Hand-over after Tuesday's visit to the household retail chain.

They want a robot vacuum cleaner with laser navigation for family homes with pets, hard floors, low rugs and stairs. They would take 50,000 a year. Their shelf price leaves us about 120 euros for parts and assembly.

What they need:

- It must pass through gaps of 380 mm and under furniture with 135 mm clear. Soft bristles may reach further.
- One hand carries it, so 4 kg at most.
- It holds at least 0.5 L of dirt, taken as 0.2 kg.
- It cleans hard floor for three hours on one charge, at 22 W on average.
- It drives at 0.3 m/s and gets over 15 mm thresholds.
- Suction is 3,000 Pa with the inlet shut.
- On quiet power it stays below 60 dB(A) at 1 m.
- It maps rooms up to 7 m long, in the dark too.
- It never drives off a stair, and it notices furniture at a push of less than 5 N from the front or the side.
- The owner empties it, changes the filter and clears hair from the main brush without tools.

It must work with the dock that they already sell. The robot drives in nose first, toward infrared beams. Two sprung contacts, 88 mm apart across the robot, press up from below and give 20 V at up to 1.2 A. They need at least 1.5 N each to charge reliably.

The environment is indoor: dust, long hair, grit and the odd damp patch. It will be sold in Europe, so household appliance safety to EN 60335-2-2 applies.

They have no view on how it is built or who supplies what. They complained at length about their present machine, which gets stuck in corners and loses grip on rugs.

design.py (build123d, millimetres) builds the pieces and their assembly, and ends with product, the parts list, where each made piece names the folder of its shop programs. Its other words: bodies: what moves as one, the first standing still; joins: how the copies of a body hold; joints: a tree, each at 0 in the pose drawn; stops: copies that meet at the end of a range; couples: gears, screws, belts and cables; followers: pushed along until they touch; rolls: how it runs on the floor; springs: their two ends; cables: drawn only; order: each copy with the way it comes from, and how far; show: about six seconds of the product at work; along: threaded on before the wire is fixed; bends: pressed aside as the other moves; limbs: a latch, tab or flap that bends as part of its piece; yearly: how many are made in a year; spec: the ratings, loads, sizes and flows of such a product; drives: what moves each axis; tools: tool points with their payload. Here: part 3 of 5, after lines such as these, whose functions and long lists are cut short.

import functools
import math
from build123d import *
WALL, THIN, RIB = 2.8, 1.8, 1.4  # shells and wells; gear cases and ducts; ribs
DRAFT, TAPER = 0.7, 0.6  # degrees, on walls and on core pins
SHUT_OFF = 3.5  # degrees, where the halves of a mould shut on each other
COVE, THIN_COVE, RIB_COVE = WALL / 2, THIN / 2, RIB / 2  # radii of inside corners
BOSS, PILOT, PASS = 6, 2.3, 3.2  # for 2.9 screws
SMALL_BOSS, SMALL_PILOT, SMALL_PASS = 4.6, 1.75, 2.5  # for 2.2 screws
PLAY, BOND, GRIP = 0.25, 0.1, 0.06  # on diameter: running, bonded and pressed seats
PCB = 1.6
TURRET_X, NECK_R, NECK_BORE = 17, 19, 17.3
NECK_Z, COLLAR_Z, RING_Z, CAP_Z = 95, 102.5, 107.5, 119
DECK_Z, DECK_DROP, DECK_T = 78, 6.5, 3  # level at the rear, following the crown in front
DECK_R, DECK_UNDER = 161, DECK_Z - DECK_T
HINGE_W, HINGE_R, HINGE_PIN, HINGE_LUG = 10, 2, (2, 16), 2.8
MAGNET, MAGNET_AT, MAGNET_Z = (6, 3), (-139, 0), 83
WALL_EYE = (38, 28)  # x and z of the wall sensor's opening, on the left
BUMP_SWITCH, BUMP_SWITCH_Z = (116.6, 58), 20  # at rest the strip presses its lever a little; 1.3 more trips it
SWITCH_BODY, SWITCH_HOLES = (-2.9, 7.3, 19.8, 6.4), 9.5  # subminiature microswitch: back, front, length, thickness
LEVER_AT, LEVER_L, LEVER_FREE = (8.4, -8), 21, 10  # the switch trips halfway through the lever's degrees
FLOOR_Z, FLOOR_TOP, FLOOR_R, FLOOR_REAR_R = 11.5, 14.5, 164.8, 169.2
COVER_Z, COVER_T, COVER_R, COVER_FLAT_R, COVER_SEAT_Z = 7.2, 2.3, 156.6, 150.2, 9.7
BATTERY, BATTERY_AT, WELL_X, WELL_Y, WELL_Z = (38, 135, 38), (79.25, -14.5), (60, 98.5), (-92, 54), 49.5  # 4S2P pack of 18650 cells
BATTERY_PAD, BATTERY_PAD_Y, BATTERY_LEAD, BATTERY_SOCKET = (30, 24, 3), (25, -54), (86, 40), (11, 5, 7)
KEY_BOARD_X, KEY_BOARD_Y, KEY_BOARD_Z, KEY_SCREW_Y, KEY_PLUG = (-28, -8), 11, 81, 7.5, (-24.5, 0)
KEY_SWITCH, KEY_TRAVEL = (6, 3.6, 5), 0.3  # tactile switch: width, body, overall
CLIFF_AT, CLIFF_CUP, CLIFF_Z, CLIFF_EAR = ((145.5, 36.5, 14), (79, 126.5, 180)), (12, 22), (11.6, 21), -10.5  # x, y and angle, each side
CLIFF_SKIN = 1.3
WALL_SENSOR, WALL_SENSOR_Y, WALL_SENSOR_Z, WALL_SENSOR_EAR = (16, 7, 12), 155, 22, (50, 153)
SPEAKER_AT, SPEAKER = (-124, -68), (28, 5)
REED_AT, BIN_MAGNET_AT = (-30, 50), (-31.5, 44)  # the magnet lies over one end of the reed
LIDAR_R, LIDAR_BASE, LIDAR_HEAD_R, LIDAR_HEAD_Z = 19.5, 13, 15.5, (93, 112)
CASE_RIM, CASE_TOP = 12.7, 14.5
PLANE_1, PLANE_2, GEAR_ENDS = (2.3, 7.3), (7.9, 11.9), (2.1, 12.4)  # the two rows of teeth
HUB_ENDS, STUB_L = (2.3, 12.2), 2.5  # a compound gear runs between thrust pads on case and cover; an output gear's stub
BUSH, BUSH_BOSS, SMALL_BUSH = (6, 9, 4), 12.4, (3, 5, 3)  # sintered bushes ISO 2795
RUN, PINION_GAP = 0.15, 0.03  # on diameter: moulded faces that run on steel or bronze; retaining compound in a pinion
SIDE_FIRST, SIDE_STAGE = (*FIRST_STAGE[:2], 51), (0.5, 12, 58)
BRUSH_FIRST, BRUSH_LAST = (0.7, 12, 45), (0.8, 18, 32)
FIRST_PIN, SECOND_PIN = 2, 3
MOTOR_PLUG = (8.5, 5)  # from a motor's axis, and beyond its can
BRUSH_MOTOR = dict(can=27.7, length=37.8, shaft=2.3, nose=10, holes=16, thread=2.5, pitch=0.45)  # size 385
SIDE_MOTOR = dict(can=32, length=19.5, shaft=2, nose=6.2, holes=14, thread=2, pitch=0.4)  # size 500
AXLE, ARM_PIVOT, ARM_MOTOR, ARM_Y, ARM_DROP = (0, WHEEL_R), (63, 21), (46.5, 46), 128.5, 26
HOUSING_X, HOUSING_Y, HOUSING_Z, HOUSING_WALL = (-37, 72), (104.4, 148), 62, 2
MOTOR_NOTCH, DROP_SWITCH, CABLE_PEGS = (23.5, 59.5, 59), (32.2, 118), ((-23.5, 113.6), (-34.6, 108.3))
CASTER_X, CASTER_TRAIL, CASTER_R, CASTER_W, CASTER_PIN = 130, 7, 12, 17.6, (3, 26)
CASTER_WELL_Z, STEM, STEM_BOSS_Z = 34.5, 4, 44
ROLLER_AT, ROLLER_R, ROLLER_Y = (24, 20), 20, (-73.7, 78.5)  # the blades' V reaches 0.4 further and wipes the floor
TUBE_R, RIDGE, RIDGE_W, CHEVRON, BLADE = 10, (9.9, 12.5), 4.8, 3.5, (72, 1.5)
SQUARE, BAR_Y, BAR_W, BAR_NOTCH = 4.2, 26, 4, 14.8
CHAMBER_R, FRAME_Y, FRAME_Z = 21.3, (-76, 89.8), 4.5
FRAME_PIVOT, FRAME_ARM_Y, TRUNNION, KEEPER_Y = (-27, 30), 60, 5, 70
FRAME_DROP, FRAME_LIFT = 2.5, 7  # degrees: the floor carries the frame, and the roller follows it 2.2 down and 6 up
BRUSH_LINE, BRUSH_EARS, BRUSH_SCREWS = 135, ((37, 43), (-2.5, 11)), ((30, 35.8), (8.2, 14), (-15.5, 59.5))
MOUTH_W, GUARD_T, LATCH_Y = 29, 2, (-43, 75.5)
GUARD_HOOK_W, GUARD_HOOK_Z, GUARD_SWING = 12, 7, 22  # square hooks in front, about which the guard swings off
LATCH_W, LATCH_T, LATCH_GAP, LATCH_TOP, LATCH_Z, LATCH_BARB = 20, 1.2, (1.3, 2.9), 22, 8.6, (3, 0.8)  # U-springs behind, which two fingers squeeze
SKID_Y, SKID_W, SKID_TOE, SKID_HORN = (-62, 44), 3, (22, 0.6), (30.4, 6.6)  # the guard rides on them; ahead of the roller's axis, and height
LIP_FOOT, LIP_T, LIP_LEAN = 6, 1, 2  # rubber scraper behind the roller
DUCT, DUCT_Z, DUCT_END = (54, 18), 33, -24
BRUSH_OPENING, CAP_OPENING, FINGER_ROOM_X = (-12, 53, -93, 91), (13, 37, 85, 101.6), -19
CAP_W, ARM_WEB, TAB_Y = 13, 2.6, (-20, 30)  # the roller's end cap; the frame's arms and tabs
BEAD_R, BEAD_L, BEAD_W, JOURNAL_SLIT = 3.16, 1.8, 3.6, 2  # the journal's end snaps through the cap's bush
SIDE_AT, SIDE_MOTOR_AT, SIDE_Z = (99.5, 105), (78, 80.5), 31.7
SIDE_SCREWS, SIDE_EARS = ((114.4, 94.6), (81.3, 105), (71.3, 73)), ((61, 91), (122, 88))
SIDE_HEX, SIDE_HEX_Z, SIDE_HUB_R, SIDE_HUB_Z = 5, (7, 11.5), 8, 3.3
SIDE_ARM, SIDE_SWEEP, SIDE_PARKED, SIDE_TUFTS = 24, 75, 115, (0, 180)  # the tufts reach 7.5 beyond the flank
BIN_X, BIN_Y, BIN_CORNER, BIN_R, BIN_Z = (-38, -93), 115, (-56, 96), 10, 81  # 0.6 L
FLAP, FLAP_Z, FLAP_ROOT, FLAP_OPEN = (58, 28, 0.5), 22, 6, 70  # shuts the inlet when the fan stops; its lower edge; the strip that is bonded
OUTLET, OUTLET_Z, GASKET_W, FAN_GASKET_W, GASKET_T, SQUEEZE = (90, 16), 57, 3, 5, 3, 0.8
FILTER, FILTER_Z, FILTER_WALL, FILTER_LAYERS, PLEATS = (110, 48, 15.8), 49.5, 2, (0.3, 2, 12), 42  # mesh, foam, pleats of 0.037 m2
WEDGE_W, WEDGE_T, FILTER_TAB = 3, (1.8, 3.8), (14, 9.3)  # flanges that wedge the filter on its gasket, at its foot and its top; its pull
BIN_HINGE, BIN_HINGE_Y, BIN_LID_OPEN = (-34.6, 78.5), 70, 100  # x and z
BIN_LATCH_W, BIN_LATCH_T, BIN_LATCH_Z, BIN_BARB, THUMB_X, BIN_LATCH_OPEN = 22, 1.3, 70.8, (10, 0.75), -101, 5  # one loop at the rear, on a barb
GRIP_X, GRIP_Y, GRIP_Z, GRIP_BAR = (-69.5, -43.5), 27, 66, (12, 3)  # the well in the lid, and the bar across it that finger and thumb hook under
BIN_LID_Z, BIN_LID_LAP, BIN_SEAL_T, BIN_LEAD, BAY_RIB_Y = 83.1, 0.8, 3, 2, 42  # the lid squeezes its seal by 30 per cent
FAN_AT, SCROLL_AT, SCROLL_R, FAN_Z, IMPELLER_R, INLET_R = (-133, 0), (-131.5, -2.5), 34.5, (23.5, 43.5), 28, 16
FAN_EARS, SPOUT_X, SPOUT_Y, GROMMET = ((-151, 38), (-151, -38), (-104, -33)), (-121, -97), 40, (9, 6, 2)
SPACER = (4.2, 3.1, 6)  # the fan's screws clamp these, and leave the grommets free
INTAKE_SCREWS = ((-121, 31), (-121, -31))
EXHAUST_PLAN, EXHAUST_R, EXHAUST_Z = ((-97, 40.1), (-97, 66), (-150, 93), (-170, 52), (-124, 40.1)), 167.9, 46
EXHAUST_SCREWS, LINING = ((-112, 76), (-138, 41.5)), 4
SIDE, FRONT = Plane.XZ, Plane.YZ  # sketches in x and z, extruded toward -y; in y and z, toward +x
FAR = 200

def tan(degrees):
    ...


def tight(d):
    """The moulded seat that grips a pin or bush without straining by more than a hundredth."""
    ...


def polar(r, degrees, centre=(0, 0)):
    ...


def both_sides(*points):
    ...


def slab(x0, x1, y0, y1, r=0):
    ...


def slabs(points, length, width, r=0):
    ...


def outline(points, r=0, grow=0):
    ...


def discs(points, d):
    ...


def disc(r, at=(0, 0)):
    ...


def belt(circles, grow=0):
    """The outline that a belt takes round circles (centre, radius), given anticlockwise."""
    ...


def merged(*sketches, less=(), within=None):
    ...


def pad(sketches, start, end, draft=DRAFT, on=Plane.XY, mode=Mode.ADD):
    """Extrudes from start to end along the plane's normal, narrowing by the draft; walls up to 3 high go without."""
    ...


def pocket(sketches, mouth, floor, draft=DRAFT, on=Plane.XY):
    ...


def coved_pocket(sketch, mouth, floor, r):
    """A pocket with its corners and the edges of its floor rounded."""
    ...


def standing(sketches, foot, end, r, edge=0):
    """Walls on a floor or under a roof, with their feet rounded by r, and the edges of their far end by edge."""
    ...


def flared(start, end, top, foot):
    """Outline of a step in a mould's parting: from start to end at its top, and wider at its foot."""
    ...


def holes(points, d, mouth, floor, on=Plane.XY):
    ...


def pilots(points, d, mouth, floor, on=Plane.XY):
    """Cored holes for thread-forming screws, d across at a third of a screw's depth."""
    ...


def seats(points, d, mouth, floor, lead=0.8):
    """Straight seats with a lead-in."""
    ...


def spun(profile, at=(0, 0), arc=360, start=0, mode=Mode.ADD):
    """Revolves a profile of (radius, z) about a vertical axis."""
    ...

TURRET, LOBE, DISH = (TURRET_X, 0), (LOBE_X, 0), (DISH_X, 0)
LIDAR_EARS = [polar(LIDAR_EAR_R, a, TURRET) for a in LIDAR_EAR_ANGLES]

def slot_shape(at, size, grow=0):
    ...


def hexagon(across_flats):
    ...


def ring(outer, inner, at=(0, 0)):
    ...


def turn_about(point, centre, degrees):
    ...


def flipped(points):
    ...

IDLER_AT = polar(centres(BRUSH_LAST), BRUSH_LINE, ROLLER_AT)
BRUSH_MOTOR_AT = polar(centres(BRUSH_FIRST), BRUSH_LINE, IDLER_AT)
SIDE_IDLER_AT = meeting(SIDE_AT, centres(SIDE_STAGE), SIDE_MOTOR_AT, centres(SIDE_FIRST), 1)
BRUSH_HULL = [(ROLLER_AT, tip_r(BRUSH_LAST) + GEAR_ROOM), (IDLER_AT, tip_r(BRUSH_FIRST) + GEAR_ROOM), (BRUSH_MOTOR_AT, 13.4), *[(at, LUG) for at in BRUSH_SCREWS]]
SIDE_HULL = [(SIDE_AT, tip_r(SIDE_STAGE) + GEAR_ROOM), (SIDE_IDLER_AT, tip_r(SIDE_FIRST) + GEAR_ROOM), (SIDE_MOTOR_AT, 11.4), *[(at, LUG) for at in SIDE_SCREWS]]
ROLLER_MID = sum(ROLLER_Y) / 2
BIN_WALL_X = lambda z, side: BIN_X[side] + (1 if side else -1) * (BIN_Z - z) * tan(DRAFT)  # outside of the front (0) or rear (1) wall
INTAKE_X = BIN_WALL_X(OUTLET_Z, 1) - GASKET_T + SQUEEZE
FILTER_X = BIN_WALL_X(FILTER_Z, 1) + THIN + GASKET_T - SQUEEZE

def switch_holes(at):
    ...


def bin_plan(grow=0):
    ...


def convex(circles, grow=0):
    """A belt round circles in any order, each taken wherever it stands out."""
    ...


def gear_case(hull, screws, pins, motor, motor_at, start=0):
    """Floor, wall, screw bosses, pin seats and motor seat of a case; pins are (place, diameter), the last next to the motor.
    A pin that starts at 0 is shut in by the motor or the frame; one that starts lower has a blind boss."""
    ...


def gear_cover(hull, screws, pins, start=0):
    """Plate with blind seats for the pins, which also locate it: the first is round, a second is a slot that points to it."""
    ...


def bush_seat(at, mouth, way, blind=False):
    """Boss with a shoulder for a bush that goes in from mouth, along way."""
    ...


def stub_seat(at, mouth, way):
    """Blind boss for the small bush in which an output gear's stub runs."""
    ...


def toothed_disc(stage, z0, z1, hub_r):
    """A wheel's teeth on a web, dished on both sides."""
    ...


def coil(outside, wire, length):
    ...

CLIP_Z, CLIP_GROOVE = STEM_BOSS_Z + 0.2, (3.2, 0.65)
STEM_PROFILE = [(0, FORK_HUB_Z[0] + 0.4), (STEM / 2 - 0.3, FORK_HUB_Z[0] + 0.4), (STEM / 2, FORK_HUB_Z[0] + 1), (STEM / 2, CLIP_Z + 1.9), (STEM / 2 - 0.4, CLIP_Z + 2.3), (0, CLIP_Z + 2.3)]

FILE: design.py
def make_caster_roller():
    half, bore = CASTER_W / 2, (CASTER_PIN[0] + PLAY) / 2
    mouth = bore + half * tan(TAPER)
    with BuildPart() as part:
        with BuildSketch(SIDE):
            with BuildLine():
                tread = ThreePointArc((CASTER_R - 1.5, -half), (CASTER_R, 0), (CASTER_R - 1.5, half))
                Polyline(tread @ 1, (mouth, half), (bore, 2.8), (bore, -2.8), (mouth, -half), tread @ 0)
            make_face()
        revolve(axis=Axis.Z)
        for side in (1, -1):
            pocket(ring(CASTER_R - 3, CASTER_PIN[0] / 2 + 1.9), side * half, side)
    return part.part


def pin_knurl(size):
    """Where a pin is knurled: at the end that goes in last."""
    return size[1] - 2.6, size[1] - 0.4


def pin_profile(size):
    r, length = size[0] / 2, size[1]
    return [(0, 0), (r - 0.3, 0), (r, 0.4), (r, length - 0.4), (r - 0.3, length), (0, length)]


def make_hinge_pin():
    with BuildPart() as part:
        spun(pin_profile(HINGE_PIN))
    return part.part


def make_caster_stem():
    """Knurled in the fork, grooved for a DIN 6799 clip."""
    with BuildPart() as part:
        spun(STEM_PROFILE)
        pocket(ring(STEM, CLIP_GROOVE[0] / 2), CLIP_Z, CLIP_Z + CLIP_GROOVE[1])
    return part.part


# ================================================================ main brush
BRUSH_PINS = [(IDLER_AT, SECOND_PIN)]
SQUARE_Z = (-3.5, -9)
CHAMBER_END = FRAME_Y[1] - 2.1
CAP_Y = CHAMBER_END - 1.9
CAP_END = CAP_Y + BUSH[2] + BEAD_L + 1.8


def make_brush_case():
    with BuildPart() as part:
        gear_case(BRUSH_HULL, BRUSH_SCREWS, BRUSH_PINS, BRUSH_MOTOR, BRUSH_MOTOR_AT)
        pad([merged(belt([(ear, 3.4), (ROLLER_AT, 9)]), less=[convex(BRUSH_HULL, -1)]) for ear in BRUSH_EARS], 0, THIN)
        holes(BRUSH_EARS, PASS, 0, THIN)
        bush_seat(ROLLER_AT, THIN, -1)
    return part.part


def make_brush_cover():
    with BuildPart() as part:
        gear_cover(BRUSH_HULL, BRUSH_SCREWS, BRUSH_PINS)
        stub_seat(ROLLER_AT, CASE_RIM - 0.1, 1)
    return part.part


def make_brush_gear():
    """Its shank runs in the bush, which its shoulder shuts in, and ends in the square that drives the roller."""
    shank = (BUSH[0] - RUN) / 2
    with BuildPart() as part:
        toothed_disc(BRUSH_LAST, *PLANE_2, shank + 0.5)
        land = (THIN + 0.1, THIN - 2.5)
        spun([(0, PLANE_2[0]), (shank + 0.5, PLANE_2[0]), (shank + 0.42, land[0] + 0.3), (shank, land[0] + 0.3), (shank, land[1]), (shank - 0.03, SQUARE_Z[0]), (0, SQUARE_Z[0])])
        pad(slabs([(0, 0)], SQUARE, SQUARE, 0.3), *SQUARE_Z)
        pad(disc(shank), PLANE_2[1], GEAR_ENDS[1])
        pad(disc((SMALL_BUSH[0] - RUN) / 2), GEAR_ENDS[1], GEAR_ENDS[1] + STUB_L)
        pocket(disc(0.95), SQUARE_Z[1], PLANE_2[0] + 1, TAPER)
    return part.part


def chamber(r, y0, y1, cove=0):
    """The roller's hood of that radius, on legs down to the guard; cove rounds its ends."""
    (x, z), spread = ROLLER_AT, (ROLLER_AT[1] - FRAME_Z) * tan(1)
    with BuildPart() as part:
        with BuildSketch(SIDE):
            with BuildLine():
                hood = ThreePointArc(polar(r, 1, ROLLER_AT), (x, z + r), polar(r, 179, ROLLER_AT))
                Polyline(hood @ 1, (x - r - spread, FRAME_Z), (x + r + spread, FRAME_Z), hood @ 0)
            make_face()
        extrude(amount=FAR, both=True)
        pad(slab(x - 40, x + 40, y0, y1), FRAME_Z, z + 30, mode=Mode.INTERSECT)
        if cove:
            fillet([e for e in part.edges() if e.bounding_box().size.Z > 1], cove)
    return part.part


LEG = CHAMBER_R + THIN + 0.3  # from the roller's axis to the foot of the hood's outside
LEDGE = LEG + 1.3
LATCH_IN = LEG + 0.3  # to the inner leg of a U-spring, and the back of its outer leg
LATCH_OUT = LATCH_IN + 2 * LATCH_T + LATCH_GAP[1] - 0.3
TAB_X = BRUSH_OPENING[1] + 2.5
TAB_Z = turn_about((TAB_X, FLOOR_TOP), FRAME_PIVOT, FRAME_DROP)[1]


def cap_notch():
    """Its mouth; it narrows upward, and leads the roller's cap in."""
    return slab(ROLLER_AT[0] - CAP_W / 2 - 1.3, ROLLER_AT[0] + CAP_W / 2 + 1.3, CHAMBER_END - 2, FRAME_Y[1] + 2)


def hood_pads():
    """What stands out from the hood: from and to y, the level of its parting, and whether behind (-1) or in front."""
    arms = [(y - ARM_WEB / 2, y + ARM_WEB / 2, FRAME_PIVOT[1] - 4, -1) for y in (FRAME_ARM_Y, -FRAME_ARM_Y)]
    return [(-DUCT[0] / 2, DUCT[0] / 2, DUCT_Z, -1), *arms, *[(y - 5, y + 5, TAB_Z, 1) for y in TAB_Y]]


def make_brush_frame():
    (x, z), (px, pz), (y0, y1) = ROLLER_AT, FRAME_PIVOT, FRAME_Y
    with BuildPart() as part:
        add(chamber(CHAMBER_R + THIN, y0 - 1, y1))
        pad(slot_shape((0, DUCT_Z), DUCT), DUCT_END, x, 0, FRONT)
        pad(slot_shape((0, DUCT_Z), DUCT, 0.4), DUCT_END, DUCT_END + 1.5, 0, FRONT)  # bead that keeps the bellows on
        # Under duct, arms and tabs the hood's legs lean the other way, so that the core draws
        for start, end, top, side in hood_pads():
            foot = x + side * LEG
            with BuildPart():
                pad(outline([(foot, FRAME_Z), (foot + side * (top - FRAME_Z) * tan(DRAFT), top), (x, top), (x, FRAME_Z)]), -FAR, FAR, 0, SIDE)
                pad(flared(start, end, top, FRAME_Z), -FAR, FAR, 0, FRONT, Mode.INTERSECT)
        # Arms with trunnions
        for side in (1, -1):
            with BuildPart():
                pad(merged(belt([(FRAME_PIVOT, 3.4), ((px - 0.2, pz - 4), 3.4), ((x - 14, pz - 3), 6.4)]), within=slab(-FAR, FAR, pz - 4, FAR)), side * (FRAME_ARM_Y - 3), side * (FRAME_ARM_Y + 3), 0, SIDE)
                pad(slabs([(0, -side * FRAME_ARM_Y)], FAR, ARM_WEB), pz - 4, pz + 5, mode=Mode.INTERSECT)
            pad(disc(TRUNNION / 2, FRAME_PIVOT), side * FRAME_ARM_Y, side * (KEEPER_Y - BOSS / 2 - 0.2), 0, SIDE)
            holes([FRAME_PIVOT], 2, side * (KEEPER_Y - BOSS / 2), side * FRAME_ARM_Y, SIDE)
        # Bosses for the gear case, ledges for the guard's hooks, and tabs that end the frame's drop
        for ex, ez in BRUSH_EARS:
            pad(slab(ex - 2.8, max(ex + 2.8, x - CHAMBER_R), y0 - 1, y0 + 10), max(ez - 12, FRAME_Z), ez + 2.8)
        pad([slab(x, x + LEDGE, y - GUARD_HOOK_W / 2, y + GUARD_HOOK_W / 2) for y in LATCH_Y], FRAME_Z, GUARD_HOOK_Z)
        pad([slab(x, TAB_X, y - 5, y + 5) for y in TAB_Y], TAB_Z, TAB_Z + 2)
        # Cheeks beside the guard's U-springs, with toes on which their barbs stand
        edges = [(y + side * LATCH_W / 2, side) for y in LATCH_Y for side in (1, -1)]
        pad([slab(x - LATCH_OUT - 2.4, x, y + side * 0.3, y + side * 2.3) for y, side in edges], FRAME_Z, LATCH_Z + 4)
        pad([slab(x - LATCH_OUT - 2.4, x - LATCH_OUT - 0.1, y - side * LATCH_BARB[0], y + side) for y, side in edges], FRAME_Z, LATCH_Z)
        add(chamber(CHAMBER_R, y0 + 1.6, CHAMBER_END + 0.2, THIN_COVE), mode=Mode.SUBTRACT)
        pocket(slot_shape((0, DUCT_Z), DUCT, 0.2 - THIN), DUCT_END, x, DRAFT, FRONT)
        pocket(slab(-FAR, FAR, 0, FAR), -y0, 2 - y0, 0, SIDE)
        holes([ROLLER_AT], BUSH_BOSS + 0.2, -y0, -y0 - 3, SIDE)
        pilots(BRUSH_EARS, PILOT, -y0, -y0 - 8.5, SIDE)
        pocket(cap_notch(), FRAME_Z, z + CAP_W / 2 + 0.1, SHUT_OFF)
    return part.part


def guard_windows():
    return [slab(ROLLER_AT[0] + LEG - 0.2, ROLLER_AT[0] + LEDGE + 0.15, y - GUARD_HOOK_W / 2 - 0.4, y + GUARD_HOOK_W / 2 + 0.4) for y in LATCH_Y]


def u_spring(grow):
    """Side view of the gap in a latch's U-spring, grown by its wall; the gap opens downward."""
    (narrow, wide), inner = LATCH_GAP, ROLLER_AT[0] - LATCH_IN - LATCH_T
    bend = LATCH_TOP - LATCH_T - narrow / 2
    return belt([((inner - narrow / 2 - bend * tan(DRAFT), bend), narrow / 2), ((inner - wide / 2, 0), wide / 2)], grow)


def between_barbs(y):
    """Plan of the recess between a U-spring's barbs, at the spring's top; it narrows downward."""
    return slabs([(0, y)], FAR, LATCH_W - 2 * LATCH_BARB[0] + 2 * (LATCH_TOP - LATCH_Z) * tan(SHUT_OFF))


def make_brush_guard():
    (x, z), (y0, y1), low = ROLLER_AT, FRAME_Y, FRAME_Z - GUARD_T
    half, hook, back, (barb_w, barb) = LEDGE + 1.5, LEDGE + 0.1, LATCH_IN + LATCH_T, LATCH_BARB
    with BuildPart() as part:
        # Plate with ramps in front and behind, and a mouth crossed by two bars
        pad(outline([(x - back, FRAME_Z), (x - back, FRAME_Z - 1.2), (x - back + 2, low), (x + half - 4, low), (x + half, FRAME_Z - 0.8), (x + half, FRAME_Z)]), -y0 - 0.2, -y1, 0, SIDE)
        mouth = slab(x - MOUTH_W / 2, x + MOUTH_W / 2, ROLLER_Y[0] + 0.5, ROLLER_Y[1] + 0.3, 1)
        pocket(merged(mouth, less=slabs([(x, ROLLER_MID + side * BAR_Y) for side in (1, -1)], FAR, BAR_W)), low, FRAME_Z)
        # Two square hooks in front, each moulded through a window
        pad([slab(x + LEG + 0.1, x + half, y - GUARD_HOOK_W / 2, y + GUARD_HOOK_W / 2) for y in LATCH_Y], FRAME_Z, GUARD_HOOK_Z + 2)
        pad([slab(x + hook + 0.05, x + half, y - GUARD_HOOK_W / 2 - 5, y + GUARD_HOOK_W / 2 + 5) for y in LATCH_Y], FRAME_Z, GUARD_HOOK_Z)  # roots that bridge the windows
        pocket(outline([(x + LEG, GUARD_HOOK_Z + 0.3), (x + LEG + 1.1, GUARD_HOOK_Z + 2.1), (x + LEG, GUARD_HOOK_Z + 2.1)]), -FAR, FAR, 0, SIDE)
        pocket(guard_windows(), low, GUARD_HOOK_Z + 0.05)
        # Two U-springs behind, with square barbs at their edges and a ridge for the finger between these
        out = x - LATCH_OUT
        for y in LATCH_Y:
            with BuildPart():
                pad(merged(u_spring(LATCH_T), outline([(out + 0.9, 0), (out - 0.05, 0), (out - 0.05, LATCH_Z + 0.05), (out - 0.1 - barb, LATCH_Z + 0.05), (out - 0.1 - barb, LATCH_Z + 0.6), (out + 0.9, LATCH_Z + 4)]),
                           less=[u_spring(0)], within=slab(-FAR, FAR, FRAME_Z - 1.2, FAR)), -y - LATCH_W, -y + LATCH_W, 0, SIDE)
                pad(slabs([(0, y)], FAR, LATCH_W), FRAME_Z - 1.2, LATCH_TOP, SHUT_OFF, mode=Mode.INTERSECT)
                with BuildPart(mode=Mode.SUBTRACT):
                    pad(merged(slab(out - 2, out + 0.9, 0, LATCH_TOP), less=[u_spring(LATCH_T)]), -FAR, FAR, 0, SIDE)
                    pad(between_barbs(y), LATCH_TOP, 0, SHUT_OFF, mode=Mode.INTERSECT)
            pad(slab(out - 1.2, out + 0.5, y - LATCH_W / 2 + barb_w + 1, y + LATCH_W / 2 - barb_w - 1), FRAME_Z - 1.2, FRAME_Z + 0.6)
        # Skids, with horns that lead them over an edge
        (toe, sole), (horn, horn_z) = SKID_TOE, SKID_HORN
        skid = outline([(x + MOUTH_W / 2 + 1, low), (x + toe - 3, sole), (x + toe, sole), (x + horn, horn_z), (x + horn, horn_z + 1), (x + hook + 0.2, horn_z + 1), (x + hook + 0.2, FRAME_Z), (x + MOUTH_W / 2 + 1, FRAME_Z)])
        for y in SKID_Y:
            with BuildPart():
                pad(skid, -y - SKID_W, -y + SKID_W, 0, SIDE)
                with BuildPart(mode=Mode.INTERSECT):
                    for end in (sole, horn_z + 1):
                        pad(slabs([(0, y)], FAR, SKID_W), FRAME_Z - 0.4, end)
        # Keys inside the frame's end walls locate it sideways
        ends = ((y0 + 1.75, y0 + 3.4), (CHAMBER_END - 1.6, CHAMBER_END + 0.05))
        pad([slab(x + side * (MOUTH_W / 2 + 0.5), x + side * (CHAMBER_R - room), *end, 0.6) for side, room in ((1, 3), (-1, 0.3)) for end in ends], FRAME_Z, FRAME_Z + 2.8)
        # A tongue holds the end cap up, and a lip behind it keeps the roller on its square
        reach, seat = CAP_W / 2 + 2, z - CAP_W / 2 - 0.1
        pad(outline([(x - reach, FRAME_Z), (x - reach, FRAME_Z - 0.8), (x - reach + 3, low), (x + reach - 3, low), (x + reach, FRAME_Z - 0.8), (x + reach, FRAME_Z)]), -y1, -CAP_END - 2, 0, SIDE)
        pad(slab(x - CAP_W / 2 + 1.5, x + CAP_W / 2 - 1.5, CHAMBER_END + 0.3, y1), FRAME_Z, seat)
        pad(slab(x - CAP_W / 2, x + CAP_W / 2, CAP_END + 0.1, CAP_END + 2), FRAME_Z, z - 2)
    return part.part


def lip_section():
    """x and z: a foot under the guard's rear rail, and a blade that trails on the floor."""
    front, top = ROLLER_AT[0] - MOUTH_W / 2, FRAME_Z - GUARD_T
    under, wide = top - LIP_T, LIP_T * math.hypot(LIP_LEAN, top) / top
    return [(front, top), (front - LIP_FOOT, top), (front - LIP_FOOT, under), (front - wide - LIP_LEAN * LIP_T / top, under), (front - wide - LIP_LEAN, 0), (front - LIP_LEAN, 0)]

def make_scraper_lip():
    with BuildPart() as part:
        pad(outline(lip_section()), -ROLLER_Y[0], -ROLLER_Y[1], 0, SIDE)
    return part.part


def chevron(half_width, end):
    """Plan of a V along z, across x, between the roller's ends."""
    slope = 2 * CHEVRON / (BLADE[0] + 1)
    line = [(CHEVRON - slope * end, -end), (CHEVRON, 0), (CHEVRON - slope * end, end)]
    return outline([(x + half_width, z) for x, z in line] + [(x - half_width, z) for x, z in line[::-1]])


ROLLER_HALF = (ROLLER_Y[1] - ROLLER_Y[0]) / 2
BORE_R = TUBE_R - 1.7


def make_roller():
    """z = 0 in its middle; the drive end is at +z."""
    drive = ROLLER_MID - FRAME_Y[0]
    with BuildPart() as part:
        pad(disc(TUBE_R), -ROLLER_HALF, ROLLER_HALF, 0)
        for k in range(4):
            face = SIDE.rotated((0, 0, 90 * k))
            pad(chevron(RIDGE_W / 2, ROLLER_HALF - 0.5), TUBE_R - 3, RIDGE[1], on=face)
            pocket(chevron(BLADE[1] / 2 + BOND / 2, ROLLER_HALF - 2), RIDGE[1], RIDGE[0], on=face)
        holes([(0, 0)], 2 * BORE_R, -ROLLER_HALF, 5 - ROLLER_HALF)
        pocket(disc(BORE_R), 5 - ROLLER_HALF, drive + SQUARE_Z[1] - 2.5, 0.6)
        # Square socket in a cored end
        holes([(0, 0)], BUSH_BOSS + 2.4, ROLLER_HALF, drive + SQUARE_Z[0] - 0.2)
        pocket(ring(BUSH_BOSS / 2 + 1.2, SQUARE + 0.4), drive + SQUARE_Z[0] - 0.2, drive + SQUARE_Z[1] - 0.5)
        pocket(slabs([(0, 0)], SQUARE + RUN, SQUARE + RUN), drive + SQUARE_Z[0] - 0.2, drive + SQUARE_Z[1] - 0.5)
    return part.part


JOURNAL_R, PLUG_SHOULDER = (BUSH[0] - RUN) / 2, ROLLER_Y[1] + 0.3 - CAP_Y
BEAD_Z = PLUG_SHOULDER - BUSH[2] - 0.5
PLUG_BORE = [(JOURNAL_R - 0.95, BEAD_Z - BEAD_L + 0.2), (JOURNAL_R - 0.9, PLUG_SHOULDER), (2.5, 0.2)]


def make_roller_plug():
    """z = 0 at the roller's end, in which it is bonded; its journal runs in the cap's bush, and a bead on its slit end keeps the cap on."""
    seat, flange, tip = BORE_R - BOND / 2, 1.5, PLUG_BORE[0][1]
    with BuildPart() as part:
        spun([(seat - 1.6, 3), (seat - 0.3, 3), (seat, 2.6), (seat, 0), (RIDGE[1], 0), (RIDGE[1], -flange), (4.3, -flange), (4.2, PLUG_SHOULDER), (JOURNAL_R, PLUG_SHOULDER), (JOURNAL_R, BEAD_Z),
              (BEAD_R, BEAD_Z - 0.3), (BEAD_R, BEAD_Z - 0.6), (JOURNAL_R - 0.1, tip), *PLUG_BORE, (seat - 1.6, 0.2)])
        pocket(slabs([(0, 0)], JOURNAL_SLIT, 2 * BEAD_R + 1), tip - 1, PLUG_SHOULDER)
        # The bead stands only on the middle of each prong, so that it passes the bush when they close
        pocket(merged(ring(BEAD_R + 1, JOURNAL_R), less=slabs([(0, 0)], FAR, BEAD_W)), tip, BEAD_Z)
    return part.part


def make_roller_cap():
    """z = 0 at its inner face, toward the roller."""
    with BuildPart() as part:
        pad(slabs([(0, 0)], CAP_W, CAP_W, 3), 0, CAP_Y - CAP_END)
        seats([(0, 0)], tight(BUSH[1]), 0, -BUSH[2] - 0.1, 1.2)
        holes([(0, 0)], 2 * BEAD_R + 1, -BUSH[2] - 0.1, -BUSH[2] - BEAD_L - 0.4)
    return part.part


def blade_outline():
    """x along the strip from the roller's middle, y out from its axis; the notch passes a bar of the guard."""
    return merged(slab(1, 1 + BLADE[0], RIDGE[0], ROLLER_R), less=[slab(BAR_Y - BAR_W / 2 - 1.2, BAR_Y + BAR_W / 2 + 1.2, BAR_NOTCH, FAR, 0.8)])


def make_blade():
    with BuildPart() as part:
        pad(blade_outline(), -BLADE[1] / 2, BLADE[1] / 2)
    return part.part


BELLOWS_END = BIN_WALL_X(DUCT_Z, 0) - 1.5  # the bin presses it back, so that it seals however the frame floats
BELLOWS_ROWS = [(DUCT_END + 4, 0), (DUCT_END - 1, 0), (DUCT_END - 4.5, 2.4), (DUCT_END - 8, -0.4), (DUCT_END - 10, -0.4), (BELLOWS_END, 2)]  # x, and the inside's growth over the duct


def bellows_body(skin):
    with BuildPart() as part:
        loft([FRONT.offset(x) * slot_shape((0, DUCT_Z), DUCT, grow + skin) for x, grow in BELLOWS_ROWS], ruled=True)
    return part.part


def make_bellows():
    with BuildPart() as part:
        add(bellows_body(1.1))
        add(bellows_body(-0.05), mode=Mode.SUBTRACT)
    return part.part


# ================================================================ side brush; its gearbox hangs from the motor, so y is turned round
SIDE_OUT, SIDE_PINS = flipped([SIDE_AT])[0], [(flipped([SIDE_IDLER_AT])[0], FIRST_PIN)]
SIDE_PLAN = [((x, -y), r) for (x, y), r in SIDE_HULL]


def make_side_case():
    ears = flipped(SIDE_EARS)
    with BuildPart() as part:
        gear_case(SIDE_PLAN, flipped(SIDE_SCREWS), SIDE_PINS, SIDE_MOTOR, flipped([SIDE_MOTOR_AT])[0])
        pad([merged(belt([(ear, 3.4), (SIDE_PINS[0][0], 8)]), less=[convex(SIDE_PLAN, -1)]) for ear in ears], 0, THIN)
        holes(ears, PASS, 0, THIN)
        stub_seat(SIDE_OUT, THIN + 0.1, -1)
    return part.part


def make_side_cover():
    with BuildPart() as part:
        gear_cover(SIDE_PLAN, flipped(SIDE_SCREWS), SIDE_PINS)
        bush_seat(SIDE_OUT, CASE_RIM, 1)
    return part.part


def make_side_gear():
    shank, (hex_end, hex_start) = (BUSH[0] - RUN) / 2, (SIDE_Z - z for z in SIDE_HEX_Z)
    with BuildPart() as part:
        toothed_disc(SIDE_STAGE, *PLANE_2, shank + 1.2)
        pad(disc(shank), PLANE_2[0], GEAR_ENDS[0])
        pad(disc((SMALL_BUSH[0] - RUN) / 2), GEAR_ENDS[0], GEAR_ENDS[0] - STUB_L)
        pad(disc(shank + 1.2), PLANE_2[1], GEAR_ENDS[1] - 0.1)
        pad(disc(shank), GEAR_ENDS[1] - 0.1, GEAR_ENDS[1] + 2.8)
        pad(disc(shank), GEAR_ENDS[1] + 2.8, hex_start)
        pad(hexagon(SIDE_HEX), hex_start, hex_end)
        pilots([(0, 0)], SMALL_PILOT, hex_end, GEAR_ENDS[0] + 3)
    return part.part


TUFT_ROOT = (SIDE_ARM - 9, 2.4, SIDE_HUB_Z + 1.2, SIDE_HUB_Z + 3)  # start, width, bottom, top


def make_side_brush():
    low, top = SIDE_HEX_Z
    start, wide, bed, arm_top = TUFT_ROOT
    with BuildPart() as part:
        pad(disc(SIDE_HUB_R), SIDE_HUB_Z, top)
        pad([belt([((0, 0), 4.5), (polar(SIDE_ARM - 2.6, a), 2.6)]) for a in SIDE_TUFTS], SIDE_HUB_Z, arm_top)
        pocket([Rot(Z=a) * slab(start, SIDE_ARM + 1, -wide / 2 - BOND / 2, wide / 2 + BOND / 2) for a in SIDE_TUFTS], arm_top, bed)
        pocket(ring(SIDE_HUB_R - 1.5, SIDE_HEX / 2 + 1.9), top, SIDE_HUB_Z + 2)
        pocket(Rot(Z=-SIDE_PARKED) * hexagon(SIDE_HEX + RUN), top, low)
        holes([(0, 0)], SMALL_PASS, SIDE_HUB_Z, low)
        holes([(0, 0)], SMALL_BOSS + 0.2, SIDE_HUB_Z, low - 1.6)
    return part.part


# ================================================================ bin, filter and ducts
FILTER_LOW, FILTER_TOP = FILTER_Z - FILTER[1] / 2, FILTER_Z + FILTER[1] / 2
FILTER_PLANE = Plane((FILTER_X, 0, FILTER_Z), x_dir=(0, 1, 0), z_dir=(1, 0, tan(DRAFT)))  # its clean face, which leans with the bin's wall
FLAP_PLANE = Plane((BIN_WALL_X(FLAP_Z, 0) - THIN, 0, FLAP_Z), x_dir=(0, -1, 0), z_dir=(-1, 0, tan(DRAFT)))
BIN_SEAL = (BIN_LID_LAP - 0.1, -THIN - 0.6)  # its outer and inner edge, from the bin's rim
BIN_LATCH_X = BIN_X[1] - BIN_LID_LAP - 0.05  # the loop's inner face


def wedge_side(play=0):
    """Side view of a flange of the filter, from its clean face: thicker toward the top."""
    return [(0, -FILTER[1] / 2), (WEDGE_T[0] + play, -FILTER[1] / 2), (WEDGE_T[1] + play, FILTER[1] / 2), (0, FILTER[1] / 2)]


def make_bin():
    floor, front, rear, (hinge_x, hinge_z) = FLOOR_TOP + THIN, BIN_X[0], BIN_X[1], BIN_HINGE
    knee, beside, slot, guide_top = floor + 1.2, FILTER[0] / 2 + 0.1, FILTER[0] / 2 + WEDGE_W + 0.7, FILTER_TOP - 6
    wedge = lambda z: FILTER_X - (z - FILTER_Z) * tan(DRAFT) + WEDGE_T[0] + (WEDGE_T[1] - WEDGE_T[0]) * (z - FILTER_LOW) / FILTER[1] + 0.02
    with BuildPart() as part:
        pad(bin_plan(), BIN_Z, FLOOR_TOP)
        chamfer(part.edges().group_by(Axis.Z)[0], BIN_LEAD)  # leads it past the gasket and the bellows
        pocket(bin_plan(-THIN), BIN_Z, knee)
        pocket(bin_plan(-THIN - (BIN_Z - knee) * tan(DRAFT)), knee, floor, 45)
        # The filter's flanges run down wedge slots with a lead-in; turned round, they land on the fences beside it
        fence, lip = FILTER_X + FILTER[2], wedge(guide_top) + 3
        guide = [(rear + 1.2, beside), (fence, beside), (fence, beside + 2.6), (lip, beside + 2.6), (lip, slot + 2.2), (rear + 1.2, slot + 2.2)]
        with BuildPart():
            pad([outline(guide), outline(flipped(guide)[::-1])], floor, guide_top)
            with BuildPart(mode=Mode.SUBTRACT):
                pad(outline([(rear, floor), (wedge(floor), floor), (wedge(guide_top - 3), guide_top - 3), (wedge(guide_top) + 1.2, guide_top), (rear, guide_top)]), -FAR, FAR, 0, SIDE)
                pad(slabs([(0, 0)], 2 * FAR, 2 * slot), guide_top, floor, mode=Mode.INTERSECT)
        fillet([edge for edge in part.edges(Select.NEW) if edge.length > FILTER[1]], THIN_COVE)
        pad([slab(rear + 1.4, FILTER_X + 4, y - 1, y + 1) for y in (beside / 2, -beside / 2)], floor, FILTER_LOW)
        pocket(slot_shape((0, DUCT_Z), DUCT, -1.5), front, front - 3, on=FRONT)
        pocket(slabs([(0, OUTLET_Z)], *OUTLET, 3), rear, rear + 2.9, on=FRONT)
        # Knuckles of the lid's hinges, and the barb for its latch
        pad([slab(front - 0.6, hinge_x + HINGE_R + 0.5, y - HINGE_W / 2, y + HINGE_W / 2) for y in (BIN_HINGE_Y, -BIN_HINGE_Y)], BIN_Z, hinge_z - HINGE_R - 0.5)
        holes([BIN_HINGE], HINGE_PIN[0] + RUN, -FAR, FAR, SIDE)
        tip = BIN_LATCH_X - BIN_BARB[1]
        pad(outline([(rear + 0.6, BIN_LATCH_Z), (tip, BIN_LATCH_Z), (tip, BIN_LATCH_Z + 0.6), (rear + 0.6, BIN_LATCH_Z + 5)]), -BIN_BARB[0] / 2, BIN_BARB[0] / 2, 0, SIDE)
    return part.part


def make_bin_flap():
    with BuildPart() as part:
        pad(slab(-FLAP[0] / 2, FLAP[0] / 2, 0, FLAP[1], 2), 0, FLAP[2], on=FLAP_PLANE)
    return part.part


def latch_window():
    """The eye of the latch's loop, across y and z."""
    return slab(-BIN_BARB[0] / 2 - 0.3, BIN_BARB[0] / 2 + 0.3, BIN_LATCH_Z - 0.03, BIN_LATCH_Z + 3.5)


def make_bin_lid():
    top, (x0, x1), (hinge_x, hinge_z), lug_r = BIN_LID_Z + THIN, GRIP_X, BIN_HINGE, HINGE_R + 0.5
    inset, outside, foot = 0.1 - BIN_SEAL[1], BIN_LATCH_X - BIN_LATCH_T, BIN_LATCH_Z - 2.2
    with BuildPart() as part:
        ears = [slab(BIN_X[0], hinge_x + 5, y - HINGE_PIN[1] / 2, y + HINGE_PIN[1] / 2) for y in (BIN_HINGE_Y, -BIN_HINGE_Y)] + [slab(outside, BIN_X[1], -BIN_LATCH_W / 2, BIN_LATCH_W / 2)]
        pad(merged(bin_plan(BIN_LID_LAP), *ears, belt([(BIN_MAGNET_AT, 5), ((BIN_X[0] - 4, BIN_MAGNET_AT[1]), 5)])), BIN_LID_Z, top)
        standing(bin_plan(-inset), BIN_LID_Z, BIN_Z - 5, RIB_COVE)
        coved_pocket(bin_plan(-inset - 1.1), BIN_Z - 5, BIN_LID_Z, RIB_COVE)
        # Well for finger and thumb; seat of the sensor's magnet
        standing(slab(x0, x1, -GRIP_Y, GRIP_Y, 5), BIN_LID_Z, GRIP_Z - THIN, THIN_COVE, THIN + THIN_COVE)
        coved_pocket(slab(x0 + THIN, x1 - THIN, THIN - GRIP_Y, GRIP_Y - THIN, 3.2), top, GRIP_Z, THIN_COVE)
        pad(discs([BIN_MAGNET_AT], MAGNET[0] + 3), BIN_LID_Z, top - MAGNET[1] - 1.4)
        holes([BIN_MAGNET_AT], MAGNET[0] + BOND, top, top - MAGNET[1])
        # Lugs for the hinge pins; their heels meet the bin's wall when the lid is open
        opened = math.radians(BIN_LID_OPEN)
        heel = hinge_z + (BIN_WALL_X(hinge_z - 4.5, 0) + 0.03 - hinge_x - 4.9 * math.cos(opened)) / math.sin(opened)
        lug = merged(disc(lug_r, BIN_HINGE), outline([(hinge_x - lug_r, hinge_z), (hinge_x, hinge_z - lug_r), (hinge_x + 4.9, heel), (hinge_x + 5, BIN_LID_Z), (hinge_x - lug_r - 0.06, BIN_LID_Z)]))
        with BuildPart():
            pad(lug, -FAR, FAR, 0, SIDE)
            cheeks = [(y + side * (HINGE_W / 2 + 0.2), y + side * HINGE_PIN[1] / 2) for y in (BIN_HINGE_Y, -BIN_HINGE_Y) for side in (1, -1)]
            pad([slab(hinge_x - 8, hinge_x + 8, *cheek) for cheek in cheeks], BIN_LID_Z, hinge_z - 4, mode=Mode.INTERSECT)
        holes([BIN_HINGE], tight(HINGE_PIN[0]), -FAR, FAR, SIDE)
        # The latch: a loop with a lead-in, and a flange by which the thumb draws it off the barb and lifts the lid
        with BuildPart():
            pad(outline([(BIN_LATCH_X + 0.05, BIN_LID_Z), (outside, BIN_LID_Z), (outside + 0.1, foot + 1.5), (THUMB_X, foot + 1.4), (THUMB_X, foot), (BIN_LATCH_X - 0.7, foot), (BIN_LATCH_X - 0.07, foot + 1.2)]), -FAR, FAR, 0, SIDE)
            pad(slabs([(0, 0)], 2 * FAR, BIN_LATCH_W), BIN_LID_Z, foot, mode=Mode.INTERSECT)
        pocket(latch_window(), outside - 0.5, BIN_LATCH_X + 0.5, on=FRONT)
    return part.part


def make_bin_grip():
    """A bar on two legs, which are bonded to the walls of the lid's well."""
    top, (wide, thick), (x0, x1) = BIN_LID_Z + THIN, GRIP_BAR, GRIP_X
    inset = THIN + BOND / 2
    with BuildPart() as part:
        pad(slab(x0 + inset, x1 - inset, -wide / 2, wide / 2), top, GRIP_Z)
        fillet(part.edges().filter_by(Axis.X).group_by(Axis.Z)[-1], 1)
        chamfer(part.edges().filter_by(Axis.Y).group_by(Axis.Z)[0], 0.7)  # clears the well's corners
        pocket(slab(x0 + inset + 1.7, x1 - inset - 1.7, -wide, wide), GRIP_Z, top - thick)
    return part.part


def make_bin_seal():
    with BuildPart() as part:
        pad(merged(bin_plan(BIN_SEAL[0]), less=[bin_plan(BIN_SEAL[1])]), 0, BIN_SEAL_T)
    return part.part


def filter_pocket(grow=0):
    return slabs([(0, 0)], FILTER[0] - 2 * FILTER_WALL + 2 * grow, FILTER[1] - 2 * FILTER_WALL + 2 * grow, 1)[0]


def make_filter_frame():
    """z = 0 at its clean face; the grid faces the dirt."""
    (wide, high, deep), (tab_w, tab_h) = FILTER, FILTER_TAB
    with BuildPart() as part:
        # The pull is a T that finger and thumb pinch; the lid shuts over it
        tab = [slab(-1, 1, high / 2 - 1, high / 2 + tab_h - 1), slab(-tab_w / 2, tab_w / 2, high / 2 + tab_h - 2, high / 2 + tab_h)]
        pad(merged(*slabs([(0, 0)], wide, high, 2), *tab), 0, deep)
        with BuildPart():
            pad(slabs([(0, 0)], wide + 2 * WEDGE_W, high, 1), 0, WEDGE_T[1])
            pad(outline([(y, z) for z, y in wedge_side()]), -FAR, FAR, 0, FRONT, Mode.INTERSECT)
        pocket(filter_pocket(), 0, sum(FILTER_LAYERS))
        pocket(slabs([(k * (wide - 6) / 4, 0) for k in (-1.5, -0.5, 0.5, 1.5)], (wide - 6) / 4 - 2, high - 7, 1), deep, sum(FILTER_LAYERS))
    return part.part


def make_filter_gasket():
    with BuildPart() as part:
        pad(merged(*slabs([(0, 0)], *FILTER[:2], 2), less=slabs([(0, 0)], FILTER[0] - 2 * GASKET_W, FILTER[1] - 2 * GASKET_W, 2)), 0, GASKET_T)
    return part.part


def make_filter_foam():
    with BuildPart() as part:
        pad(filter_pocket(-0.2), 0, FILTER_LAYERS[1])
    return part.part


def make_air_gasket():
    with BuildPart() as part:
        pad(merged(*slabs([(0, 0)], OUTLET[0] + 2 * GASKET_W, OUTLET[1] + 2 * GASKET_W, 3), less=slabs([(0, 0)], *OUTLET, 3)), 0, GASKET_T)
    return part.part


def make_fan_gasket():
    with BuildPart() as part:
        pad(ring(INLET_R + FAN_GASKET_W, INLET_R), 0, GASKET_T)
    return part.part


INTAKE_FLOOR = OUTLET_Z - OUTLET[1] / 2 - THIN


def intake_plan(grow=0):
    return belt([(FAN_AT, INLET_R + 5), *[((INTAKE_X + 5, side * (OUTLET[0] / 2 - 3)), 5) for side in (-1, 1)]], grow)


def intake_room():
    """The passage, which narrows toward the fan."""
    rise, fall = 12 * tan(DRAFT), 80 * tan(DRAFT)
    low, high = OUTLET_Z - OUTLET[1] / 2, OUTLET_Z + OUTLET[1] / 2
    with BuildPart() as part:
        pad(intake_plan(-THIN - 0.2), low - 1, high + 1, 0)
        pad(outline([(INTAKE_X + 12, low - rise), (INTAKE_X + 12, high + rise), (INTAKE_X - 80, high - fall), (INTAKE_X - 80, low + fall)]), -FAR, FAR, 0, SIDE, Mode.INTERSECT)
        fillet(part.edges().filter_by(Axis.Z, reverse=True), THIN_COVE)
    return part.part


def make_intake_duct():
    half, reach = OUTLET[0] / 2 + GASKET_W + 1, OUTLET[1] / 2 + GASKET_W
    flange = slab(INTAKE_X - 2.2, INTAKE_X + 2, -half, half)
    with BuildPart() as part:
        pad(intake_plan(), INTAKE_FLOOR, OUTLET_Z + OUTLET[1] / 2 + THIN)
        pad(flange, INTAKE_FLOOR, OUTLET_Z + reach - 0.1)
        pad(flange, INTAKE_FLOOR, OUTLET_Z - reach)
        pad(disc(INLET_R + 3, FAN_AT), INTAKE_FLOOR, FAN_Z[1] + GASKET_T - SQUEEZE)
        pad(discs(INTAKE_SCREWS, BOSS + 0.6), INTAKE_FLOOR, DECK_UNDER)
        add(intake_room(), mode=Mode.SUBTRACT)
        pocket(slab(INTAKE_X, 0, -FAR, FAR), 0, CAP_Z, 0)
        pocket(disc(INLET_R + 0.6, FAN_AT), FAN_Z[1], OUTLET_Z)
        pilots(INTAKE_SCREWS, PILOT, DECK_UNDER, INTAKE_FLOOR + 1.5)
    return part.part


def spout_notch():
    return slab(SPOUT_X[0] + 0.2, SPOUT_X[1] - 2.4, SPOUT_Y - 2, SPOUT_Y + 6)


def make_exhaust_duct():
    """A hood that the chassis floor closes; it is open toward the fan and toward the vents."""
    with BuildPart() as part:
        pad(outline(EXHAUST_PLAN), FLOOR_TOP, EXHAUST_Z)
        pad(disc(EXHAUST_R), FLOOR_TOP, EXHAUST_Z, SHUT_OFF, mode=Mode.INTERSECT)
        pad(discs(EXHAUST_SCREWS, BOSS), FLOOR_TOP, FLOOR_TOP + 9)
        coved_pocket(outline(EXHAUST_PLAN, grow=-THIN), FLOOR_TOP, EXHAUST_Z - THIN, THIN_COVE)
        pocket(spout_notch(), FLOOR_TOP, FAN_Z[1] - 1.2, SHUT_OFF)
        pilots(EXHAUST_SCREWS, PILOT, FLOOR_TOP, FLOOR_TOP + 7.8)
    return part.part


def lining_plan():
    return merged(outline(EXHAUST_PLAN, grow=-THIN - 1.5), within=disc(EXHAUST_R - 3.7))


def make_exhaust_lining():
    with BuildPart() as part:
        pad(lining_plan(), 0, LINING, 0)
    return part.part


def turned_part(profile):
    with BuildPart() as part:
        spun(profile)
    return part.part


@functools.cache
def screw(d, length, tapping=True):
    """Pan head with a cross recess; the origin is under the head."""
    head, high = {2: (4, 1.6), 2.2: (4.2, 1.8), 2.5: (5, 2.1), 2.9: (5.5, 2.4), 3: (5.6, 2.4)}[d]
    point = (0.1 * d, 0.8 * d) if tapping else (0.38 * d, 0.12 * d)
    with BuildPart() as part:
        spun([(0, -length), (point[0], -length), (d / 2, point[1] - length), (d / 2, 0), (head / 2, 0), (head / 2, 0.55 * high), (0.32 * head, high), (0, high)])
        pocket(merged(*slabs([(0, 0)], 0.55 * head, 0.13 * head), *slabs([(0, 0)], 0.13 * head, 0.55 * head)), high, 0.4 * high)
    return part.part


@functools.cache
def dowel(d, length):
    return turned_part([(0, 0), (0.4 * d, 0), (d / 2, 0.1 * d), (d / 2, length - 0.1 * d), (0.4 * d, length), (0, length)])


def make_bush(size=BUSH):
    bore, outside, length = size[0] / 2 + 0.01, size[1] / 2, size[2]
    return turned_part([(bore, 0), (outside - 0.3, 0), (outside, 0.3), (outside, length - 0.3), (outside - 0.3, length), (bore, length)])


def make_washer(bore, outside=9):
    return coil(outside, (outside - bore) / 2, 0.8)  # ISO 7093 M3, ISO 7089 M4, or a mudguard washer


def make_spacer():
    return coil(SPACER[0], (SPACER[0] - SPACER[1]) / 2, SPACER[2])


def make_clip():
    with BuildPart() as part:  # DIN 6799 3.2
        pad(merged(ring(3.5, 1.6), less=[slab(0, 4, -1.35, 1.35)]), 0, 0.6)
    return part.part


def make_magnet():
    return turned_part([(0, 0), (MAGNET[0] / 2, 0), (MAGNET[0] / 2, MAGNET[1]), (0, MAGNET[1])])


def make_grommet():
    outside, neck, flange, bore = GROMMET[0] / 2, GROMMET[1] / 2, GROMMET[2], SPACER[0] / 2
    return turned_part([(bore, -flange), (outside, -flange), (outside, 0), (neck, 0), (neck, 2), (outside, 2), (outside, 2 + flange), (bore, 2 + flange)])


def motor_can(motor):
    """z = 0 at the mounting face, with the tapped holes on y; a board on its tail carries the socket."""
    back = -motor["length"]
    with BuildPart() as part:
        pad(discs([(0, 0)], motor["can"]), 0, back, 0)
        fillet(part.edges().filter_by(GeomType.CIRCLE), 0.8)
        pad(discs([(0, 0)], motor["nose"]), 0, 1.6)
        pad(slabs(both_sides((0, motor["can"] / 2 - 3.5)), 2, 0.5), back, back - 2)
        pad(discs([(0, 0)], motor["can"] - 1), back - 0.8, back - 2)
        pad(slabs([(-MOTOR_PLUG[0], 0)], 3.5, 9), back - 2, back - MOTOR_PLUG[1])
        holes([(0, 0)], motor["shaft"] + 0.06, 1.6, back - 2)
        holes([(0, 0)], motor["can"] * 0.5, -5, back + 3)
        holes(both_sides((0, motor["holes"] / 2)), motor["thread"], 0, -4)
    return part.part


def motor_rotor(motor, encoder=False):
    """Armature and shaft; the encoder's magnet sits on its tail."""
    r, back = motor["shaft"] / 2, -motor["length"]
    with BuildPart() as part:
        spun([(0, back - 1), (r, back - 1), (r, PLANE_1[1] - 0.3), (r - 0.2, PLANE_1[1]), (0, PLANE_1[1])])
        pad(discs([(0, 0)], motor["can"] * 0.5 - 0.6), -5.1, back + 3.1, 0)
        if encoder:
            pad(disc(r), back, back - 3)
            pad(disc(5.5), back - 2.6, back - 5)
    return part.part


def make_fan():
    (low, top), skin = FAN_Z, 1.2
    body = lambda grow, reach: merged(disc(SCROLL_R + grow, SCROLL_AT), slab(SPOUT_X[0] - grow, SPOUT_X[1] + grow - 0.2, SCROLL_AT[1], reach))
    with BuildPart() as part:
        pad(body(0, SPOUT_Y), low, top, 0)
        pad([belt([(ear, GROMMET[0] / 2 + 0.5), (SCROLL_AT, 14)]) for ear in FAN_EARS], low, low + 2)
        pad(disc(19, FAN_AT), low, FLOOR_TOP + 1.5, 0)  # motor and its driver
        pocket(body(-skin, SPOUT_Y + 1), low + skin, top - skin, 0)
        holes([FAN_AT], 2 * INLET_R, top, top - skin)
        holes([FAN_AT], 3.06, low + skin, FLOOR_TOP + 2.5)
        holes(FAN_EARS, GROMMET[1], low, low + 2)
    return part.part


def make_impeller():
    low, top = FAN_Z[0] + 1.8, FAN_Z[1] - 2.2
    vane = outline([polar(r, a + side * 30 / r) for side, way in ((1, 1), (-1, -1)) for r, a in ((INLET_R - 2, 0), (21, -22), (IMPELLER_R - 0.2, -38))[::way]])
    with BuildPart() as part:
        spun([(0, FLOOR_TOP + 2.6), (1.5, FLOOR_TOP + 2.6), (1.5, low), (IMPELLER_R, low), (IMPELLER_R, low + 1), (9, low + 1), (3, low + 7), (0, low + 8)])
        pad([Rot(Z=40 * k) * vane for k in range(9)], low + 1, top - 1, 0)
        pad(ring(IMPELLER_R, INLET_R), top - 1, top)
    return part.part


def make_lidar():
    """Base with motor, coils, encoder and board."""
    low = DECK_UNDER - LIDAR_BASE
    with BuildPart() as part:
        pad(disc(LIDAR_R, TURRET), low, DECK_UNDER, 0)
        pad([belt([(TURRET, 6), (ear, 3)]) for ear in LIDAR_EARS], DECK_UNDER - 7, DECK_UNDER, 0)
        pad(disc(LIDAR_HEAD_R, TURRET), DECK_UNDER, LIDAR_HEAD_Z[0] - 0.4, 0)
        pad(slabs([(TURRET_X, -LIDAR_R)], 8, 6), low, low + 4, 0)
        holes([TURRET], 6.06, LIDAR_HEAD_Z[0], DECK_Z)
        holes(LIDAR_EARS, 2.5, DECK_UNDER, DECK_UNDER - 7)
    return part.part


def make_lidar_head():
    low, top = LIDAR_HEAD_Z
    with BuildPart() as part:
        spun([(0, DECK_Z + 0.1), (3, DECK_Z + 0.1), (3, low), (LIDAR_HEAD_R, low), (LIDAR_HEAD_R, top - 1), (LIDAR_HEAD_R - 1, top), (0, top)])
        holes([(y, (COLLAR_Z + RING_Z) / 2) for y in (5, -5)], 5, LIDAR_HEAD_R, LIDAR_HEAD_R - 4, FRONT)  # laser and receiver
    return part.part


def make_battery():
    wide, long, high = BATTERY
    with BuildPart() as part:
        pad(slab(-wide / 2, wide / 2, 0, high, 9), -long / 2, long / 2, 0, SIDE)
        # Its socket: the lead's bight lets the pack come down out of the well to be unplugged
        socket_at = BATTERY_LEAD[0] - BATTERY_AT[0], BATTERY_LEAD[1] - COVER_Z - COVER_T
        pad(slabs([socket_at], BATTERY_SOCKET[0], BATTERY_SOCKET[2]), long / 2, long / 2 + BATTERY_SOCKET[1], 0, SIDE)
    return part.part


def make_microswitch():
    """The origin lies between its holes, halfway through it."""
    back, front, long, thick = SWITCH_BODY
    with BuildPart() as part:
        pad(slab(back, front, -long / 2, long / 2, 0.6), -thick / 2, thick / 2, 0)
        pad(slabs([(back - 1.5, y) for y in (-8, 0, 8)], 3.4, 0.6), -1.4, 1.4)
        for side in (1, -1):
            pad(slab(front - 1, LEVER_AT[0] + 1.2, LEVER_AT[1] - 1.3, LEVER_AT[1] + 1.3), side * thick / 2, side * 1.9)
        holes([LEVER_AT], 1.26, -thick / 2, thick / 2)
        holes(switch_holes((0, 0)), 2.4, -thick / 2, thick / 2)
    return part.part


def make_switch_lever():
    with BuildPart() as part:
        pad(slab(-0.15, 0.15, 0, LEVER_L), -1.8, 1.8, 0)
        pad(disc(0.6), -3, 3, 0)
    return part.part


def make_key_switch():
    wide, body, _ = KEY_SWITCH
    with BuildPart() as part:
        pad(slabs([(0, 0)], wide, wide, 0.4), 0, body, 0)
        holes([(0, 0)], 3.56, body, 1)
    return part.part


def make_key_plunger():
    return turned_part([(0, 1 + KEY_TRAVEL), (1.75, 1 + KEY_TRAVEL), (1.75, KEY_SWITCH[2]), (0, KEY_SWITCH[2])])


def make_power_switch():
    with BuildPart() as part:
        pad(slabs([(0, 0)], 19, 12.7), 0, -11, 0)
        pad(slabs([(0, 0)], 21, 15, 1), 0, 2)
        pad(slabs([(x, 0) for x in (-3.5, 3.5)], 0.8, 4.8), -11, -17, 0)
        pad(outline([(-8, 2), (8.3, 2), (8, 5), (0, 3.2)]), -5, 5, 0, SIDE)
        for side in (1, -1):
            pad(outline([(side * 9, -DECK_T - 0.05), (side * 10.1, -DECK_T - 0.05), (side * 9, -7)]), -3, 3, 0, SIDE)
    return part.part


def make_cliff_sensor():
    (deep, wide), (low, top) = CLIFF_CUP, CLIFF_Z
    inset, seat = 2 * CLIFF_SKIN + 0.5, top + CLIFF_SKIN
    with BuildPart() as part:
        pad(slabs([(0, 0)], deep - inset, wide - inset, 1), seat + 3, low + CLIFF_SKIN + 0.5, 0)
        pad(belt([((CLIFF_EAR, 0), 2.8), ((-2, 0), 4)]), seat, seat + 1.2)
        holes([(CLIFF_EAR, 0)], SMALL_PASS, seat, seat + 1.2)
        holes(both_sides((0, 4.5)), 5, low, low + 4)  # emitter and receiver
    return part.part


def make_wall_sensor():
    long, deep, high = WALL_SENSOR
    with BuildPart() as part:
        pad(slabs([(WALL_EYE[0], WALL_SENSOR_Y)], long, deep, 1), 0, high, 0)
        pad(belt([(WALL_SENSOR_EAR, 2.6), ((WALL_EYE[0], WALL_SENSOR_Y), 3)]), 0, 2)
        holes([WALL_SENSOR_EAR], SMALL_PASS, 0, 2)
        holes([(WALL_EYE[0] + x, WALL_EYE[1] - WALL_SENSOR_Z) for x in (4, -4)], 5, -WALL_SENSOR_Y - deep / 2, -WALL_SENSOR_Y - 1, SIDE)
    return part.part


def make_bin_sensor():
    with BuildPart() as part:
        pad(slabs([(0, 0)], 5, 18, 1), 0, -4, 0)
    return part.part


def make_speaker():
    r, high = SPEAKER[0] / 2, SPEAKER[1]
    return turned_part([(0, 1.5), (r - 2, 0.6), (r - 2, 0), (r, 0), (r, 3), (r - 5, high - 1.5), (r - 5, high), (0, high)])


def make_hepa_pack():
    wide, high = FILTER[0] - 2 * FILTER_WALL - 0.35, FILTER[1] - 2 * FILTER_WALL - 0.35
    deep = FILTER_LAYERS[2]
    folds = [((k / PLEATS - 1) * (wide / 2 - 1), (deep - 2) * (k % 2)) for k in range(2 * PLEATS + 1)]
    with BuildPart() as part:
        pad(merged(*slabs([(0, 0)], wide, high, 1), less=slabs([(0, 0)], wide - 3, high - 3)), 0, deep, 0)
        pad(outline(folds + [(x, z + 2) for x, z in folds[::-1]]), 1 - high / 2, high / 2 - 1, 0, SIDE)
    return part.part


def make_filter_mesh():
    with BuildPart() as part:
        pad(filter_pocket(-0.2), 0, FILTER_LAYERS[0])
    return part.part


def make_bristle_strip():
    gaps = [slab(x - 0.4, x + 0.4, RIDGE[1] + 0.5, FAR) for x in range(5, BLADE[0], 4) if abs(x - BAR_Y) > BAR_W]
    with BuildPart() as part:
        pad(merged(blade_outline(), less=gaps), -BLADE[1] / 2, BLADE[1] / 2)
    return part.part


def make_tuft():
    start, wide, low, top = TUFT_ROOT
    rows = [(start + 0.1, wide, low, top), (SIDE_ARM + 1, wide, low, top), (SIDE_ARM + 22, 4.5, 0, 1.2), (SIDE_SWEEP - 0.3, 8, 0, 0.6)]
    with BuildPart() as part:
        loft([FRONT.offset(x) * slab(-w / 2, w / 2, z0, z1) for x, w, z0, z1 in rows], ruled=True)
    return part.part


# ================================================================ places
HANDS = (("Left", 1), ("Right", -1))
UP, DOWN, AHEAD, BEHIND, LEFT, RIGHT = (0, 0, 1), (0, 0, -1), (1, 0, 0), (-1, 0, 0), (0, 1, 0), (0, -1, 0)


def gearbox(origin, outward):
    """Places things in a gearbox whose motor face lies at origin: at(place, height, angle)."""
    plane = Plane(origin, x_dir=AHEAD, z_dir=outward)
    flip = sum(plane.y_dir)
    return lambda at=(0, 0), height=0, angle=0: plane.location * Pos(at[0], flip * at[1], height) * Rot(Z=flip * angle)


ARMS = [gearbox((0, side * ARM_Y, 0), (0, side, 0)) for _, side in HANDS]
BRUSH_BOX, SIDE_BOX = gearbox((0, FRAME_Y[0], 0), RIGHT), gearbox((0, 0, SIDE_Z), DOWN)
ROLLER = BRUSH_BOX(ROLLER_AT, FRAME_Y[0] - ROLLER_MID)
ROLLER_CAP = BRUSH_BOX(ROLLER_AT, FRAME_Y[0] - CAP_Y)
SIDE_BRUSH = Pos(*SIDE_AT) * Rot(Z=SIDE_PARKED)
FILTER_AT = FILTER_PLANE.location
KEY_AT = Pos(*DISH, KEY_BOARD_Z + PCB)
SWITCHES = [Pos(x, side * y, z + SWITCH_BODY[3] / 2) * Rot(X=90 - 90 * side) for (x, y), z in ((DROP_SWITCH, HOUSING_Z), (BUMP_SWITCH, BUMP_SWITCH_Z)) for _, side in HANDS]
